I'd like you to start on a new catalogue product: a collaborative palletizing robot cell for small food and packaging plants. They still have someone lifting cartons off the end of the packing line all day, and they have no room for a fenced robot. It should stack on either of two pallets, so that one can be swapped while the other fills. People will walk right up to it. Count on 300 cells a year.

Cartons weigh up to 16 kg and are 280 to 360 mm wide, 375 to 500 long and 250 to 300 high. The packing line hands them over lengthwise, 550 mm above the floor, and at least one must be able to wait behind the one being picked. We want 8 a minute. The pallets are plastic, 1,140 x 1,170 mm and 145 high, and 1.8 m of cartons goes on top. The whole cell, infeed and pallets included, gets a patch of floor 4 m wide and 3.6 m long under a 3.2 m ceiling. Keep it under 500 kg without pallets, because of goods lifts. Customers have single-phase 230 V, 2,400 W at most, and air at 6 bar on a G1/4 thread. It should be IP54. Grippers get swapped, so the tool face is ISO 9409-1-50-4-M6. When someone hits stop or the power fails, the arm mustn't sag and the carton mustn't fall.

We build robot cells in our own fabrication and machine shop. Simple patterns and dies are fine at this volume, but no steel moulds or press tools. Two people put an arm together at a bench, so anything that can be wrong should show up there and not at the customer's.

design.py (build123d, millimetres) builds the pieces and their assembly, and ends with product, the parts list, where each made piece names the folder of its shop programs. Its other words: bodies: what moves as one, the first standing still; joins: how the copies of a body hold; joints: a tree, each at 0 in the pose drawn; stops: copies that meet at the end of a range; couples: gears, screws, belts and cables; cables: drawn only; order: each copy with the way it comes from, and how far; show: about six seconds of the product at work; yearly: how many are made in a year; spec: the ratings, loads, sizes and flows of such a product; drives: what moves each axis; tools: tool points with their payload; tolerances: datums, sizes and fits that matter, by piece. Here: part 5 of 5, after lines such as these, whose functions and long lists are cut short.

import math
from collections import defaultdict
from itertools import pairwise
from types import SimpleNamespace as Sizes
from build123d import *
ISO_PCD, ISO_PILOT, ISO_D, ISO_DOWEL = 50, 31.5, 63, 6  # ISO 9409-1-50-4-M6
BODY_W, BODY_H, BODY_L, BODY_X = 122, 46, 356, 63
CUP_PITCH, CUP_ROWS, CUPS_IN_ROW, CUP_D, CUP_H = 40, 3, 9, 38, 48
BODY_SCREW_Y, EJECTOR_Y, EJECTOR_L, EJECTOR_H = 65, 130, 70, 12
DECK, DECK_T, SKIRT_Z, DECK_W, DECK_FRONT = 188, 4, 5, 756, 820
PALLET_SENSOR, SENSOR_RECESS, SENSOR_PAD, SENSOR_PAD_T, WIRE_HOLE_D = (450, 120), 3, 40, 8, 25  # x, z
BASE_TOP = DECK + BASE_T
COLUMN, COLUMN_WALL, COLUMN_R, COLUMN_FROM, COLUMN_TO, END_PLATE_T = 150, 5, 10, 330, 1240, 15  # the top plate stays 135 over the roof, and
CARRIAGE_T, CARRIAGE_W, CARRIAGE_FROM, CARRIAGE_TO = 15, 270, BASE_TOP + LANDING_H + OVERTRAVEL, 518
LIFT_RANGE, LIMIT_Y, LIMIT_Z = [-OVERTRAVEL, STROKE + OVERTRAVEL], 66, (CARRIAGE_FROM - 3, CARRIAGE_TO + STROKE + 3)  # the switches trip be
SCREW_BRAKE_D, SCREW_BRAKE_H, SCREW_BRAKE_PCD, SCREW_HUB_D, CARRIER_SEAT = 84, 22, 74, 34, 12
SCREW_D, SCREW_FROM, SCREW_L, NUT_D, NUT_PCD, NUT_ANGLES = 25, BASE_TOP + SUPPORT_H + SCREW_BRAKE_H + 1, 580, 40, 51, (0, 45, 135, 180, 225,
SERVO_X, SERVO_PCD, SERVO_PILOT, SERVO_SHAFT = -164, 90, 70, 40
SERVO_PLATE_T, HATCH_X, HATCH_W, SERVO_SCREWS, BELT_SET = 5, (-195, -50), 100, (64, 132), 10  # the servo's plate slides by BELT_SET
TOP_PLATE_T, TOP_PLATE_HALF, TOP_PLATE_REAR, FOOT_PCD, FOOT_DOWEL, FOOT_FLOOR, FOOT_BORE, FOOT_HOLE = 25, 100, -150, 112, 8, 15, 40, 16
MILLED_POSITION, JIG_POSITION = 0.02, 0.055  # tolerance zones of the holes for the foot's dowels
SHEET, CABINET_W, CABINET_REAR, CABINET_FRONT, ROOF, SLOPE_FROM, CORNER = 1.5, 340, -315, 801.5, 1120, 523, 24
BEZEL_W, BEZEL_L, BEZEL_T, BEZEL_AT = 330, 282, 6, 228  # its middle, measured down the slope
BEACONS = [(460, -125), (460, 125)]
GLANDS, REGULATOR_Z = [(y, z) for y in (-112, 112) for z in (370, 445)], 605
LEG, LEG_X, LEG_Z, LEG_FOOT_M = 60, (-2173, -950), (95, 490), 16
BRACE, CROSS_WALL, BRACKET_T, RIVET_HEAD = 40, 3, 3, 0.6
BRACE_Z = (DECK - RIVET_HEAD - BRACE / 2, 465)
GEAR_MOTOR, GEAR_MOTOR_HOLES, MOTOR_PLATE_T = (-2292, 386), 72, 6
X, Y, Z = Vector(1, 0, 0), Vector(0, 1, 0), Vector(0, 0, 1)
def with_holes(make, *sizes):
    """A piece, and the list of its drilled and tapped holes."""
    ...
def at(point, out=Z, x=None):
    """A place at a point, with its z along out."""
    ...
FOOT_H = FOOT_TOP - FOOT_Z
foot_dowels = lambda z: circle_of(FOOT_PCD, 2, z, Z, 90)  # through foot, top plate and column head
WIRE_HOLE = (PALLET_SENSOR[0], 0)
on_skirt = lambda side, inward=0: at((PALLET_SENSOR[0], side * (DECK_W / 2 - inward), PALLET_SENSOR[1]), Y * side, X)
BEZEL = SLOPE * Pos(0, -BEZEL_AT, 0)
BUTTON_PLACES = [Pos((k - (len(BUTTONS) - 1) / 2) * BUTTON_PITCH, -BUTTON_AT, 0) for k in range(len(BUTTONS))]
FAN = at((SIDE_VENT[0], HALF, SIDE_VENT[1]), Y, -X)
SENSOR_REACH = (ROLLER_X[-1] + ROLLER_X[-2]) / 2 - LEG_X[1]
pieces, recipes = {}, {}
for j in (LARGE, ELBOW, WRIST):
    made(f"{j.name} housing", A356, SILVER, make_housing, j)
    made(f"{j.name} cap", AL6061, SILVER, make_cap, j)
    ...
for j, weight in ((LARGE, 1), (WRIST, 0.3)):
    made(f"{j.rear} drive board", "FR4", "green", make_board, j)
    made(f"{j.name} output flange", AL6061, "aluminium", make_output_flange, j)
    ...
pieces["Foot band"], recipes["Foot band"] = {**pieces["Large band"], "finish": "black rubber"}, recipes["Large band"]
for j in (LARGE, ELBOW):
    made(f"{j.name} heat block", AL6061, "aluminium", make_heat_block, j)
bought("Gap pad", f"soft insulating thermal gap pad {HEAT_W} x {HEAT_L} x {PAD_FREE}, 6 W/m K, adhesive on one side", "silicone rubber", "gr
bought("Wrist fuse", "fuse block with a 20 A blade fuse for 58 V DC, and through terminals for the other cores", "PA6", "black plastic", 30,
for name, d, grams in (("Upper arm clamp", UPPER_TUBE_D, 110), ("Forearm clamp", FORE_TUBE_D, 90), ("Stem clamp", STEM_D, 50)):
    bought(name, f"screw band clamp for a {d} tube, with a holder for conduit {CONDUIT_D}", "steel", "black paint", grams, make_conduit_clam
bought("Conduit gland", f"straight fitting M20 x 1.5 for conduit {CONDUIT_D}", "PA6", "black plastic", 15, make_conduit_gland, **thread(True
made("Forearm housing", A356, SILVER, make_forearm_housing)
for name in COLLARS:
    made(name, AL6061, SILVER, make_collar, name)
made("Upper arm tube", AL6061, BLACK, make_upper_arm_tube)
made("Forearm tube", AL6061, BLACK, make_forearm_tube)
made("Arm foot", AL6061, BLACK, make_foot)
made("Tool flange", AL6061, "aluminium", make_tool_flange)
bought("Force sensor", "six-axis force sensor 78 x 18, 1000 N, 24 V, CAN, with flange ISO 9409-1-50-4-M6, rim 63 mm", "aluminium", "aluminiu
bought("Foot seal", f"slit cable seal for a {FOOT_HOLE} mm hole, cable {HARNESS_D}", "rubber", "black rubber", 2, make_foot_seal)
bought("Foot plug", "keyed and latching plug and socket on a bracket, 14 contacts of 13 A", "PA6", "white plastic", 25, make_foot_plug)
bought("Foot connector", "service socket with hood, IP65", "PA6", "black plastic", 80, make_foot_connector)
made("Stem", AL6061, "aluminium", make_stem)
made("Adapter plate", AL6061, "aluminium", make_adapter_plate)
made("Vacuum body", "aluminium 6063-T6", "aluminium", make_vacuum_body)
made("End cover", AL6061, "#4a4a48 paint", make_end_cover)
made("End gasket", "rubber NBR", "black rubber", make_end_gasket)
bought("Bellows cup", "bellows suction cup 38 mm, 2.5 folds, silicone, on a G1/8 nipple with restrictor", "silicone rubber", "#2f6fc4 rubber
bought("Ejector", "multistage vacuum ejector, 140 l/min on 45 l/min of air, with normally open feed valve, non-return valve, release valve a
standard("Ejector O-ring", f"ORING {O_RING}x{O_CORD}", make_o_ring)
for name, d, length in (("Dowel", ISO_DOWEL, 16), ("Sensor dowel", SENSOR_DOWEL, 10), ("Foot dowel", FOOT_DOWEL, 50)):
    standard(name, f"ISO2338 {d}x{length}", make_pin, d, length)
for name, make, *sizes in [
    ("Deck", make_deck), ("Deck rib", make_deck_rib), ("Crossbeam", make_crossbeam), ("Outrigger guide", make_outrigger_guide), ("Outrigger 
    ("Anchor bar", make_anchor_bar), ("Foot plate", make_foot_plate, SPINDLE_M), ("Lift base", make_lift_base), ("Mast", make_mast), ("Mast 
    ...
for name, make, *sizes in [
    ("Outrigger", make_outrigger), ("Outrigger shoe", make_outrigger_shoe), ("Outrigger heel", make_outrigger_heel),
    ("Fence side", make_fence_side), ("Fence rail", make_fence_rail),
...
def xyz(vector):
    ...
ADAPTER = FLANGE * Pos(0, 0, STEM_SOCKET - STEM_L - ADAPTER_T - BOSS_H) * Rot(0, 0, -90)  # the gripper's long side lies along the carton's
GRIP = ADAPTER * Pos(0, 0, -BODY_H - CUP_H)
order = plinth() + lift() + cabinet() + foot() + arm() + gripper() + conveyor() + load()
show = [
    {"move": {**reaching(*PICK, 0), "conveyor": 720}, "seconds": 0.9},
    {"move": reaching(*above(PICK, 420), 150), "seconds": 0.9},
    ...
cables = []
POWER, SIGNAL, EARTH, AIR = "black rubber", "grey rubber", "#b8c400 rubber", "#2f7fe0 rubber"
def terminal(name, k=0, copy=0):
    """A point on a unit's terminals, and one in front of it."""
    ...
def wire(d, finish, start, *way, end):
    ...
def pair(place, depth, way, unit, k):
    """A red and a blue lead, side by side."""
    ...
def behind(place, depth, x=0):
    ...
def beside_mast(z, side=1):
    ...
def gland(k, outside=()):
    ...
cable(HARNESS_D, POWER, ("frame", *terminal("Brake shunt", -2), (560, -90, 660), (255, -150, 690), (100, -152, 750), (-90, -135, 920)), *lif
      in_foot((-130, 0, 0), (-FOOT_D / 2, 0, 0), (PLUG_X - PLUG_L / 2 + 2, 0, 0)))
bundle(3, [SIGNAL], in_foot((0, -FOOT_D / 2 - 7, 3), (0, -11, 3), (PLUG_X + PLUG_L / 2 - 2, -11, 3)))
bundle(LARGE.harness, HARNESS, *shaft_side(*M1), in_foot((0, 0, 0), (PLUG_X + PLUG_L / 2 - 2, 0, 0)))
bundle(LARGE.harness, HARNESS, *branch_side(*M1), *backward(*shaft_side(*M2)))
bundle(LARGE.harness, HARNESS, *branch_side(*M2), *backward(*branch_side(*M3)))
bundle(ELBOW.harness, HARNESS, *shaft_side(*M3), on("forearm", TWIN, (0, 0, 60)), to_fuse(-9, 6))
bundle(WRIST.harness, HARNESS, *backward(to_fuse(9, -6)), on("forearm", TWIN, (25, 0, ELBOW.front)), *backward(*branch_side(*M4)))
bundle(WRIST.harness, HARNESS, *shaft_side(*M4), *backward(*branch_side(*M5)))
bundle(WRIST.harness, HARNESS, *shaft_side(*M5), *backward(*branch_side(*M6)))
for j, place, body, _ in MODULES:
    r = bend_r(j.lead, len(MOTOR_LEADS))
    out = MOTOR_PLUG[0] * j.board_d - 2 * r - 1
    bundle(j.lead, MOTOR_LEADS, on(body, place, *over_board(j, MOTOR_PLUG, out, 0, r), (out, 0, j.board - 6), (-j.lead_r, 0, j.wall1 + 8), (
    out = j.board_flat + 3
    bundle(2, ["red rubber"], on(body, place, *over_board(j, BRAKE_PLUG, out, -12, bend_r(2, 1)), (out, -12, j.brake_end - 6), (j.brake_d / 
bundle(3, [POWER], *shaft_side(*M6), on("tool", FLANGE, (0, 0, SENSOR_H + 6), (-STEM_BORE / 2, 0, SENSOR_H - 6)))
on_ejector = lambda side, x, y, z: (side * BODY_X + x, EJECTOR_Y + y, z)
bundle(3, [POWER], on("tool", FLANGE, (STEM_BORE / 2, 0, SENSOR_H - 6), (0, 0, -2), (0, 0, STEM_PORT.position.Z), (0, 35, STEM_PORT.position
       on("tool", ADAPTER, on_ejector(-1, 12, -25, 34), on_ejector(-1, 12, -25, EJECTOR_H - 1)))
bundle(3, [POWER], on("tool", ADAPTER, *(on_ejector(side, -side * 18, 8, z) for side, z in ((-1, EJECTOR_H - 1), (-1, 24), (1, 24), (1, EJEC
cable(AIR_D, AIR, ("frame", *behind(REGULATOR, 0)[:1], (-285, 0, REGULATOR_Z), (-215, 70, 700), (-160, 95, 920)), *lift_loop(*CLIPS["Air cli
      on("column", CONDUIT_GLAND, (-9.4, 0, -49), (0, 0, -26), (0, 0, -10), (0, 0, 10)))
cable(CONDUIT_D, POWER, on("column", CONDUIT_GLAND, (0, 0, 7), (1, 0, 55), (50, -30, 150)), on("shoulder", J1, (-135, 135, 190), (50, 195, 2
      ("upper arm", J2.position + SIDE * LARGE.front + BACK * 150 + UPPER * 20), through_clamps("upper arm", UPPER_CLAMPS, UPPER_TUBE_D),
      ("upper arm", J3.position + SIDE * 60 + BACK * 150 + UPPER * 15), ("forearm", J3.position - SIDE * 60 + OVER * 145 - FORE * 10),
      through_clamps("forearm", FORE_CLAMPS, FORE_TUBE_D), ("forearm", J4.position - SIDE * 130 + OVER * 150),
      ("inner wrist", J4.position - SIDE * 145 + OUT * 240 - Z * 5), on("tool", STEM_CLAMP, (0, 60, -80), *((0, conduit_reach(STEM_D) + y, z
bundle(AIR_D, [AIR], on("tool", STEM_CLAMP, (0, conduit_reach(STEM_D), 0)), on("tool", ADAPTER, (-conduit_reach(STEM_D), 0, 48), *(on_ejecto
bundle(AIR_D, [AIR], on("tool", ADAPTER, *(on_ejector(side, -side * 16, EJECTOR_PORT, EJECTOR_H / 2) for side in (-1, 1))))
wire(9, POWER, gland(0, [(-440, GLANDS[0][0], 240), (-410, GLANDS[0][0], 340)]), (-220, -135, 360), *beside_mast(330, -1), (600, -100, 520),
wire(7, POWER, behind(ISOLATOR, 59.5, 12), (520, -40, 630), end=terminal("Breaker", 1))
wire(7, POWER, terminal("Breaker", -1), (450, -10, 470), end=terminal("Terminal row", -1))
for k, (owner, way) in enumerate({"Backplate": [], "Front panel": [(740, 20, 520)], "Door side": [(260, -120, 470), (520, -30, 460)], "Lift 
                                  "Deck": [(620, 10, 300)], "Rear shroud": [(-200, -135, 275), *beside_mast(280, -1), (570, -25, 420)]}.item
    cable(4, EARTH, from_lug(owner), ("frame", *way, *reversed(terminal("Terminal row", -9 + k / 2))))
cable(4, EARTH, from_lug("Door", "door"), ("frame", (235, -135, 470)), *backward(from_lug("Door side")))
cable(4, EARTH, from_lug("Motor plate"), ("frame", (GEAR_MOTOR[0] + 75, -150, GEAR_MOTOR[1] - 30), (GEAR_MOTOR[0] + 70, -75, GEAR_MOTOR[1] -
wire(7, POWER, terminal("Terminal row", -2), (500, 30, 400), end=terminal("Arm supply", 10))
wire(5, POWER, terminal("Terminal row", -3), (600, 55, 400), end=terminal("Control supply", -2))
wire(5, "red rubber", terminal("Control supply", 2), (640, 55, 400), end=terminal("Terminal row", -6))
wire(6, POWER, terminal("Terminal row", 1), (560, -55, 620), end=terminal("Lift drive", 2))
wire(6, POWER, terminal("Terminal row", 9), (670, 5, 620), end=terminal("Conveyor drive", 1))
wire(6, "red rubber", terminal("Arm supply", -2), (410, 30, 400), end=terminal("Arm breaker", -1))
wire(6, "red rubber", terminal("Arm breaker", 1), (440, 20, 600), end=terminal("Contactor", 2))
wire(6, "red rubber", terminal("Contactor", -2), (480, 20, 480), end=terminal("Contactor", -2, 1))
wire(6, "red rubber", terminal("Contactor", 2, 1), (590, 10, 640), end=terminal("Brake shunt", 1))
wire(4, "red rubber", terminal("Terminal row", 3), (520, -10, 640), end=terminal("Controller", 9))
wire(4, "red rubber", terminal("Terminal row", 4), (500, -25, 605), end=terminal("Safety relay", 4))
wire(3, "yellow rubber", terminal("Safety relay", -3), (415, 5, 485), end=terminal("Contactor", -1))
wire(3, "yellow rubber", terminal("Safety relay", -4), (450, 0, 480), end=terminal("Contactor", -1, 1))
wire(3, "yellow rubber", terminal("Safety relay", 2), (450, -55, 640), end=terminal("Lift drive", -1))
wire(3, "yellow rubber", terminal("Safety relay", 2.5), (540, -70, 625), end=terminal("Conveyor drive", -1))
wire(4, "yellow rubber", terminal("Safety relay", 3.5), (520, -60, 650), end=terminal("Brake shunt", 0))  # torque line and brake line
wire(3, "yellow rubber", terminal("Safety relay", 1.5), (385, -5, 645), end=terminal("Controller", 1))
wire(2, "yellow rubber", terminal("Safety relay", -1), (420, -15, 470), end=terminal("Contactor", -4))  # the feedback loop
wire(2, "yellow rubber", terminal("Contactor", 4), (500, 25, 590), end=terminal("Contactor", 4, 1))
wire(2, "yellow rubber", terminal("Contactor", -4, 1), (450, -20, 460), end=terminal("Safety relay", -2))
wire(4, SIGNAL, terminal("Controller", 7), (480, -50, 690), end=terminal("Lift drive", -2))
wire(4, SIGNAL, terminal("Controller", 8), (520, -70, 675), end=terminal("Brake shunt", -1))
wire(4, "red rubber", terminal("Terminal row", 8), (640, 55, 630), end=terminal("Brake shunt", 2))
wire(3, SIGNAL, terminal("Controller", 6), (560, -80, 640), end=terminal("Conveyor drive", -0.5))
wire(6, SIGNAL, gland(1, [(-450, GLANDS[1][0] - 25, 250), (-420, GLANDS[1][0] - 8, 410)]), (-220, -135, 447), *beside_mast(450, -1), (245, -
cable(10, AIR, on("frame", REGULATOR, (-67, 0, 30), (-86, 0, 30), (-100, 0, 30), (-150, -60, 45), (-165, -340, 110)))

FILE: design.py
for k, (unit, number) in enumerate((("Safety relay", 1), ("Safety relay", 3), ("Controller", 2), ("Controller", 3), ("Safety relay", 4.5))):
    wire(3.5, SIGNAL if unit == "Controller" else "yellow rubber", behind(BEZEL * BUTTON_PLACES[k], 36 - BEZEL_T), (680, 20 * k - 100, 790), (600, 8 * k - 100, 730), (440, 6 * k - 85, 690), end=terminal(unit, number))
wire(5, SIGNAL, behind(BEZEL, 38), (440, -40, 860), end=terminal("Controller", 0))
for k, (x, y) in enumerate(BEACONS):
    wire(3, SIGNAL, behind(Pos(x, y, ROOF), 16), (400, y / 4 - 20, 900), end=terminal("Controller", -1 - k))
pair(FAN, 40, (330, 30, 860), "Controller", -3)
for k, z in enumerate(LIMIT_Z):
    pair(at((COLUMN / 2 + CARRIAGE_T + 2, LIMIT_Y, z), -X, Y), 66, (255, LIMIT_Y - 15, (z + 700) / 2), "Controller", -8 - k)
for k, side in enumerate((-1, 1)):
    wire(3, SIGNAL, behind(on_skirt(side, SENSOR_RECESS), 66), (WIRE_HOLE[0], side * 30, 130), (WIRE_HOLE[0], side * 3, DECK - 15), (WIRE_HOLE[0], side * 3, DECK + 20), (350, side * 4 - 40, 520), end=terminal("Controller", -5 - k))
wire(8, "orange rubber", [(SERVO_X, y, BASE_TOP + SERVO_PLATE_T + 130) for y in (54, 90)], (-120, 135, 345), *beside_mast(350), (245, 60, 420), (420, -70, 600), end=terminal("Lift drive", 0))
wire(4, "red rubber", [(0, -y, SCREW_FROM - 12) for y in (SCREW_BRAKE_D / 2, 80)], (40, -140, 295), (110, -153, 305), (160, -150, 305), (215, -120, 310), (420, -75, 600), end=terminal("Lift drive", 1))
conveyor_way = lambda k: [(-880, GLANDS[k][0] / 3, 270), (-640, GLANDS[k][0] / 2, 232), (-440, GLANDS[k][0], GLANDS[k][1] - 70)]
wire(6, POWER, [(GEAR_MOTOR[0] + 46, -50, GEAR_MOTOR[1]), (GEAR_MOTOR[0] + 80, -50, GEAR_MOTOR[1])], (-2050, 100, 260), (-1100, 100, 230), *conveyor_way(2), *gland(2), (-220, 135, 320), *beside_mast(290), (265, 40, 270), (520, 20, 270), (690, -20, 480), end=terminal("Conveyor drive", 0))
wire(6, SIGNAL, behind(Pos(LEG_X[1] + SENSOR_REACH, 0, BRACE_Z[1] + BRACE / 2 + RIVET_HEAD + 30), 66), *conveyor_way(3)[1:], *gland(3), (-220, 135, 460), *beside_mast(480), (245, 60, 560), end=terminal("Controller", -10))


# ================================================================ the cell
if __name__ == "__main__":
    shapes = {}

    for name, (make, sizes) in recipes.items():
        shapes[name], drillings = with_holes(make, *sizes)
        if "grams" in pieces[name]:  # a bought unit lists its tapped holes
            pieces[name].setdefault("threads", []).extend(
                {"male": False, "d": h["tap"], "pitch": h["pitch"], "from": xyz(h["place"].position), "to": xyz((h["place"] * Pos(0, 0, -h["tap_depth"])).position)} for h in drillings if "tap" in h)

    def copies(name):
        return [place * shapes[name] for place in places[name]]

    assembly = Compound(children=[
        *copies("Deck"),  # Deck
        *copies("Crossbeam"),  # Crossbeam
        *copies("Deck rib"),  # Deck rib
        *copies("Anchor bar"),  # Anchor bar
        *copies("Foot plate"),  # Foot plate
        *copies("Outrigger pad"),  # Outrigger pad
        *copies("Outrigger guide"),  # Outrigger guide
        *copies("Belt pan"),  # Belt pan
        *copies("Clinch nut M6"),  # Clinch nut M6
        *copies("Earth stud"),  # Earth stud
        *copies("Earth lug"),  # Earth lug
        *copies("Nut M5"),  # Nut M5
        *copies("Plinth foot"),  # Plinth foot
        *copies("Plinth nut"),  # Plinth nut
        *copies("Sensor pad"),  # Sensor pad
        *copies("Photo sensor"),  # Photo sensor
        *copies("Sensor nut"),  # Sensor nut
        *copies("Hand cover"),  # Hand cover
        *copies("Deck grommet"),  # Deck grommet
        *copies("Button screw M5x8"),  # Button screw M5x8
        *copies("Outrigger shoe"),  # Outrigger shoe
        *copies("Outrigger heel"),  # Outrigger heel
        *copies("Outrigger"),  # Outrigger
        *copies("Lock nut bar"),  # Lock nut bar
        *copies("Shoe nut bar"),  # Shoe nut bar
        *copies("Button screw M8x25"),  # Button screw M8x25
        *copies("Button screw M8x20"),  # Button screw M8x20
        *copies("Lift base"),  # Lift base
        *copies("Mast rib"),  # Mast rib
        *copies("Mast"),  # Mast
        *copies("Mast foot"),  # Mast foot
        *copies("Mast spine"),  # Mast spine
        *copies("Rail"),  # Rail
        *copies("Cap screw M6x25"),  # Cap screw M6x25
        *copies("Limit switch"),  # Limit switch
        *copies("Cap screw M10x30"),  # Cap screw M10x30
        *copies("Landing buffer"),  # Landing buffer
        *copies("Column"),  # Column
        *copies("Nut plate"),  # Nut plate
        *copies("Column head"),  # Column head
        *copies("Carriage plate"),  # Carriage plate
        *copies("Ball screw"),  # Ball screw
        *copies("Ball nut"),  # Ball nut
        *copies("Rail block"),  # Rail block
        *copies("Cap screw M6x20"),  # Cap screw M6x20
        *copies("Key 6x20"),  # Key 6x20
        *copies("Screw support"),  # Screw support
        *copies("Support rings"),  # Support rings
        *copies("Brake carrier"),  # Brake carrier
        *copies("Screw brake"),  # Screw brake
        *copies("Screw brake hub"),  # Screw brake hub
        *copies("Cap screw M4x30"),  # Cap screw M4x30
        *copies("Cap screw M6x45"),  # Cap screw M6x45
        *copies("Lift servo"),  # Lift servo
        *copies("Lift servo shaft"),  # Lift servo shaft
        *copies("Screw pulley"),  # Screw pulley
        *copies("Set screw M5x12"),  # Set screw M5x12
        *copies("Key 5x16"),  # Key 5x16
        *copies("End washer"),  # End washer
        *copies("Cap screw M6x16"),  # Cap screw M6x16
        *copies("Servo pulley"),  # Servo pulley
        *copies("Set screw M5x8"),  # Set screw M5x8
        *copies("Key 6x16"),  # Key 6x16
        *copies("Lift belt"),  # Lift belt
        *copies("Mast head"),  # Mast head
        *copies("Buffer"),  # Buffer
        *copies("Cap screw M8x20"),  # Cap screw M8x20
        *copies("Servo plate"),  # Servo plate
        *copies("Cap screw M5x12"),  # Cap screw M5x12
        *copies("Cap screw M12x35"),  # Cap screw M12x35
        *copies("Cap screw M12x55"),  # Cap screw M12x55
        *copies("Roof angle"),  # Roof angle
        *copies("Door side angle"),  # Door side angle
        *copies("Fan side angle"),  # Fan side angle
        *copies("Lift cover"),  # Lift cover
        *copies("Door side"),  # Door side
        *copies("Fan side"),  # Fan side
        *copies("Shroud rail"),  # Shroud rail
        *copies("Front frame"),  # Front frame
        *copies("Roof"),  # Roof
        *copies("Backplate"),  # Backplate
        *copies("Clinch nut M4"),  # Clinch nut M4
        *copies("Cable hanger"),  # Cable hanger
        *copies("Column wiper"),  # Column wiper
        *copies("Hinge pin leaf"),  # Hinge pin leaf
        *copies("Door gasket"),  # Door gasket
        *copies("Panel gasket"),  # Panel gasket
        *copies("Screen stud"),  # Screen stud
        *copies("Touchscreen"),  # Touchscreen
        *copies("Nut M4"),  # Nut M4
        *copies("Screen bezel"),  # Screen bezel
        *copies("Stop button"),  # Stop button
        *copies("Panel nut"),  # Panel nut
        *copies("Push button"),  # Push button
        *copies("Key switch"),  # Key switch
        *copies("Roof grommet"),  # Roof grommet
        *copies("Harness clip"),  # Harness clip
        *copies("Cap screw M4x12"),  # Cap screw M4x12
        *copies("Lock nut M4"),  # Lock nut M4
        *copies("Air clip"),  # Air clip
        *copies("Beacon foot"),  # Beacon foot
        *copies("Beacon dome"),  # Beacon dome
        *copies("Filter fan"),  # Filter fan
        *copies("Button screw M4x10"),  # Button screw M4x10
        *copies("Controller"),  # Controller
        *copies("Cap screw M4x8"),  # Cap screw M4x8
        *copies("Lift drive"),  # Lift drive
        *copies("Brake shunt"),  # Brake shunt
        *copies("Conveyor drive"),  # Conveyor drive
        *copies("Arm supply"),  # Arm supply
        *copies("Control supply"),  # Control supply
        *copies("DIN rail"),  # DIN rail
        *copies("Breaker"),  # Breaker
        *copies("Safety relay"),  # Safety relay
        *copies("Arm breaker"),  # Arm breaker
        *copies("Contactor"),  # Contactor
        *copies("Terminal row"),  # Terminal row
        *copies("Cap screw M6x12"),  # Cap screw M6x12
        *copies("Rear shroud"),  # Rear shroud
        *copies("Shroud tongue"),  # Shroud tongue
        *copies("Cable gland"),  # Cable gland
        *copies("Gland nut"),  # Gland nut
        *copies("Air regulator"),  # Air regulator
        *copies("Regulator bowl"),  # Regulator bowl
        *copies("Regulator knob"),  # Regulator knob
        *copies("Regulator gauge"),  # Regulator gauge
        *copies("Regulator dome"),  # Regulator dome
        *copies("Air fitting"),  # Air fitting
        *copies("Cap screw M5x10"),  # Cap screw M5x10
        *copies("Button screw M5x10"),  # Button screw M5x10
        *copies("Door"),  # Door
        *copies("Hinge socket leaf"),  # Hinge socket leaf
        *copies("Door lug"),  # Door lug
        *copies("Lock tongue"),  # Lock tongue
        *copies("Lock barrel"),  # Lock barrel
        *copies("Lock spindle"),  # Lock spindle
        *copies("Front panel"),  # Front panel
        *copies("Panel hook"),  # Panel hook
        *copies("Inlet vent"),  # Inlet vent
        *copies("Isolator plate"),  # Isolator plate
        *copies("Isolator knob"),  # Isolator knob
        *copies("Isolator switch"),  # Isolator switch
        *copies("Panel washer"),  # Panel washer
        *copies("Button screw M6x12"),  # Button screw M6x12
        *copies("Cable duct"),  # Cable duct
        *copies("Top plate"),  # Top plate
        *copies("Duct end"),  # Duct end
        *copies("Duct grommet"),  # Duct grommet
        *copies("Conduit gland"),  # Conduit gland
        *copies("Cap screw M5x25"),  # Cap screw M5x25
        *copies("Lock nut M5"),  # Lock nut M5
        *copies("Foot dowel"),  # Foot dowel
        *copies("Arm foot"),  # Arm foot
        *copies("Foot seal"),  # Foot seal
        *copies("Foot plug"),  # Foot plug
        *copies("Cap screw M10x55"),  # Cap screw M10x55
        *copies("Foot connector"),  # Foot connector
        *copies("Large gear housing"),  # Large gear housing
        *copies("Large gear output"),  # Large gear output
        *copies("Large wave generator"),  # Large wave generator
        *copies("Large rotor shaft"),  # Large rotor shaft
        *copies("Large motor case"),  # Large motor case
        *copies("Large stator"),  # Large stator
        *copies("Large rotor"),  # Large rotor
        *copies("Arm encoder hub"),  # Arm encoder hub
        *copies("Arm tube bearing outer ring"),  # Arm tube bearing outer ring
        *copies("Arm tube bearing inner ring"),  # Arm tube bearing inner ring
        *copies("Cap screw M4x35"),  # Cap screw M4x35
        *copies("Arm bearing outer ring"),  # Arm bearing outer ring
        *copies("Arm bearing inner ring"),  # Arm bearing inner ring
        *copies("Arm wave spring"),  # Arm wave spring
        *copies("Arm brake"),  # Arm brake
        *copies("Arm brake hub"),  # Arm brake hub
        *copies("Arm motor encoder ring"),  # Arm motor encoder ring
        *copies("Set screw M3x8"),  # Set screw M3x8
        *copies("Arm standoff"),  # Arm standoff
        *copies("Large housing"),  # Large housing
        *copies("Large output flange"),  # Large output flange
        *copies("Large cable tube"),  # Large cable tube
        *copies("Cap screw M6x30"),  # Cap screw M6x30
        *copies("Arm output encoder ring"),  # Arm output encoder ring
        *copies("Arm drive board"),  # Arm drive board
        *copies("Large cap"),  # Large cap
        *copies("Large heat block"),  # Large heat block
        *copies("Cap screw M3x30"),  # Cap screw M3x30
        *copies("Gap pad"),  # Gap pad
        *copies("Large cap gasket"),  # Large cap gasket
        *copies("Cap screw M4x20"),  # Cap screw M4x20
        *copies("Countersunk screw M6x16"),  # Countersunk screw M6x16
        *copies("Large band"),  # Large band
        *copies("Shoulder collar"),  # Shoulder collar
        *copies("Elbow collar"),  # Elbow collar
        *copies("Upper arm tube"),  # Upper arm tube
        *copies("Elbow gear housing"),  # Elbow gear housing
        *copies("Elbow gear output"),  # Elbow gear output
        *copies("Elbow wave generator"),  # Elbow wave generator
        *copies("Elbow rotor shaft"),  # Elbow rotor shaft
        *copies("Elbow motor case"),  # Elbow motor case
        *copies("Elbow stator"),  # Elbow stator
        *copies("Elbow rotor"),  # Elbow rotor
        *copies("Cap screw M4x25"),  # Cap screw M4x25
        *copies("Elbow brake"),  # Elbow brake
        *copies("Elbow brake hub"),  # Elbow brake hub
        *copies("Elbow housing"),  # Elbow housing
        *copies("Forearm housing"),  # Forearm housing
        *copies("Elbow cable tube"),  # Elbow cable tube
        *copies("Cap screw M5x16"),  # Cap screw M5x16
        *copies("Elbow cap"),  # Elbow cap
        *copies("Elbow heat block"),  # Elbow heat block
        *copies("Elbow cap gasket"),  # Elbow cap gasket
        *copies("Cap screw M4x16"),  # Cap screw M4x16
        *copies("Countersunk screw M5x16"),  # Countersunk screw M5x16
        *copies("Elbow band"),  # Elbow band
        *copies("Wrist fuse"),  # Wrist fuse
        *copies("Cap screw M3x8"),  # Cap screw M3x8
        *copies("Forearm collar"),  # Forearm collar
        *copies("Wrist collar"),  # Wrist collar
        *copies("Forearm tube"),  # Forearm tube
        *copies("Wrist gear housing"),  # Wrist gear housing
        *copies("Wrist gear output"),  # Wrist gear output
        *copies("Wrist wave generator"),  # Wrist wave generator
        *copies("Wrist rotor shaft"),  # Wrist rotor shaft
        *copies("Wrist motor case"),  # Wrist motor case
        *copies("Wrist stator"),  # Wrist stator
        *copies("Wrist rotor"),  # Wrist rotor
        *copies("Wrist encoder hub"),  # Wrist encoder hub
        *copies("Wrist tube bearing outer ring"),  # Wrist tube bearing outer ring
        *copies("Wrist tube bearing inner ring"),  # Wrist tube bearing inner ring
        *copies("Cap screw M3x20"),  # Cap screw M3x20
        *copies("Wrist bearing outer ring"),  # Wrist bearing outer ring
        *copies("Wrist bearing inner ring"),  # Wrist bearing inner ring
        *copies("Wrist wave spring"),  # Wrist wave spring
        *copies("Wrist brake"),  # Wrist brake

        *copies("Wrist brake hub"),  # Wrist brake hub
        *copies("Wrist motor encoder ring"),  # Wrist motor encoder ring
        *copies("Wrist standoff"),  # Wrist standoff
        *copies("Wrist housing"),  # Wrist housing
        *copies("Wrist output flange"),  # Wrist output flange
        *copies("Wrist cable tube"),  # Wrist cable tube
        *copies("Cap screw M3x16"),  # Cap screw M3x16
        *copies("Wrist output encoder ring"),  # Wrist output encoder ring
        *copies("Wrist drive board"),  # Wrist drive board
        *copies("Cap screw M3x6"),  # Cap screw M3x6
        *copies("Wrist cap"),  # Wrist cap
        *copies("Wrist cap gasket"),  # Wrist cap gasket
        *copies("Cap screw M3x12"),  # Cap screw M3x12
        *copies("Countersunk screw M4x10"),  # Countersunk screw M4x10
        *copies("Wrist band"),  # Wrist band
        *copies("Tool flange"),  # Tool flange
        *copies("Force sensor"),  # Force sensor
        *copies("Sensor dowel"),  # Sensor dowel
        *copies("Foot band"),  # Foot band
        *copies("Upper arm clamp"),  # Upper arm clamp
        *copies("Forearm clamp"),  # Forearm clamp
        *copies("Stem"),  # Stem
        *copies("Dowel"),  # Dowel
        *copies("Adapter plate"),  # Adapter plate
        *copies("Vacuum body"),  # Vacuum body
        *copies("End gasket"),  # End gasket
        *copies("End cover"),  # End cover
        *copies("Bellows cup"),  # Bellows cup
        *copies("Ejector O-ring"),  # Ejector O-ring
        *copies("Ejector"),  # Ejector
        *copies("Stem clamp"),  # Stem clamp
        *copies("Conveyor leg"),  # Conveyor leg
        *copies("Drive side frame"),  # Drive side frame
        *copies("Frame end"),  # Frame end
        *copies("Long brace"),  # Long brace
        *copies("Leg plate"),  # Leg plate
        *copies("Cross brace"),  # Cross brace
        *copies("Idle side frame"),  # Idle side frame
        *copies("Motor plate"),  # Motor plate
        *copies("Rivet nut"),  # Rivet nut
        *copies("Sensor bracket"),  # Sensor bracket
        *copies("Conveyor foot"),  # Conveyor foot
        *copies("Foot nut"),  # Foot nut
        *copies("Gear motor"),  # Gear motor
        *copies("Gear motor shaft"),  # Gear motor shaft
        *copies("Drive roller"),  # Drive roller
        *copies("Roller"),  # Roller
        *copies("Finger guard"),  # Finger guard
        *copies("Drive roller stub"),  # Drive roller stub
        *copies("Roller axle"),  # Roller axle
        *copies("Flange bearing"),  # Flange bearing
        *copies("Flange bearing ring"),  # Flange bearing ring
        *copies("Set screw M3x3"),  # Set screw M3x3
        *copies("Conveyor pulley"),  # Conveyor pulley
        *copies("Set screw M5x10"),  # Set screw M5x10
        *copies("Conveyor belt"),  # Conveyor belt
        *copies("Roller belt"),  # Roller belt
        *copies("Guide post"),  # Guide post
        *copies("Carton guide"),  # Carton guide
        *copies("Drive side guide"),  # Drive side guide
        *copies("Washer M5"),  # Washer M5
        *copies("Button screw M5x12"),  # Button screw M5x12
        *copies("Guard standoff"),  # Guard standoff
        *copies("Belt guard"),  # Belt guard
        *copies("Button screw M4x8"),  # Button screw M4x8
        *copies("Fence rail"),  # Fence rail
        *copies("Fence side"),  # Fence side
        *copies("Tie bar"),  # Tie bar
        *copies("Pallet"),  # Pallet
        *copies("Carton"),  # Carton
        *copies("Held carton"),  # Held carton
    ])

product = {
    "name": "Collaborative palletizing robot cell",
    "yearly": 300,
    "pieces": pieces,
    "bodies": bodies,
    "joins": joins,
    "joints": joints,
    "couples": couples,
    "drives": drives,
    "stops": [{"joint": "lift", "at": end, "between": ["Carriage plate-1", buffer]} for end, buffer in zip(LIFT_RANGE, ("Landing buffer-1", "Buffer-1"))],
    "tools": [{"on": "Adapter plate-1", "at": xyz(GRIP.position), "payload_kg": 16}],
    "tolerances": {name: {"features": [{"at": xyz(hole.position), "size": "H7", "position": zone} for hole in foot_dowels(z)]}
                   for name, z, zone in (("Column head", END_PLATE_T / 2, JIG_POSITION), ("Top plate", TOP_PLATE_T / 2, MILLED_POSITION), ("Arm foot", FOOT_FLOOR / 2 - FOOT_H, JIG_POSITION))},
    "cables": cables,
    "order": order,
    "show": show,
    "spec": {"grams": 350000 + 60000, "volts": 230, "watts": 2400, "ip": 54, "mates": [["Force sensor-1", f"PCD {ISO_PCD}"], ["Air regulator-1", "G1/4"]],
             "flows": [{"of": "air", "bar": 0.8, "in": xyz((ADAPTER * Pos(BODY_X + CUP_PITCH, 0, -BODY_H - 5)).position), "out": xyz((ADAPTER * Pos(*on_ejector(1, 0, EJECTOR_L / 2 - 5, EJECTOR_H / 2))).position),
                        "bore": 3}]},  # 0.8 bar of vacuum, not of pressure, from a cup to its ejector's exhaust
}
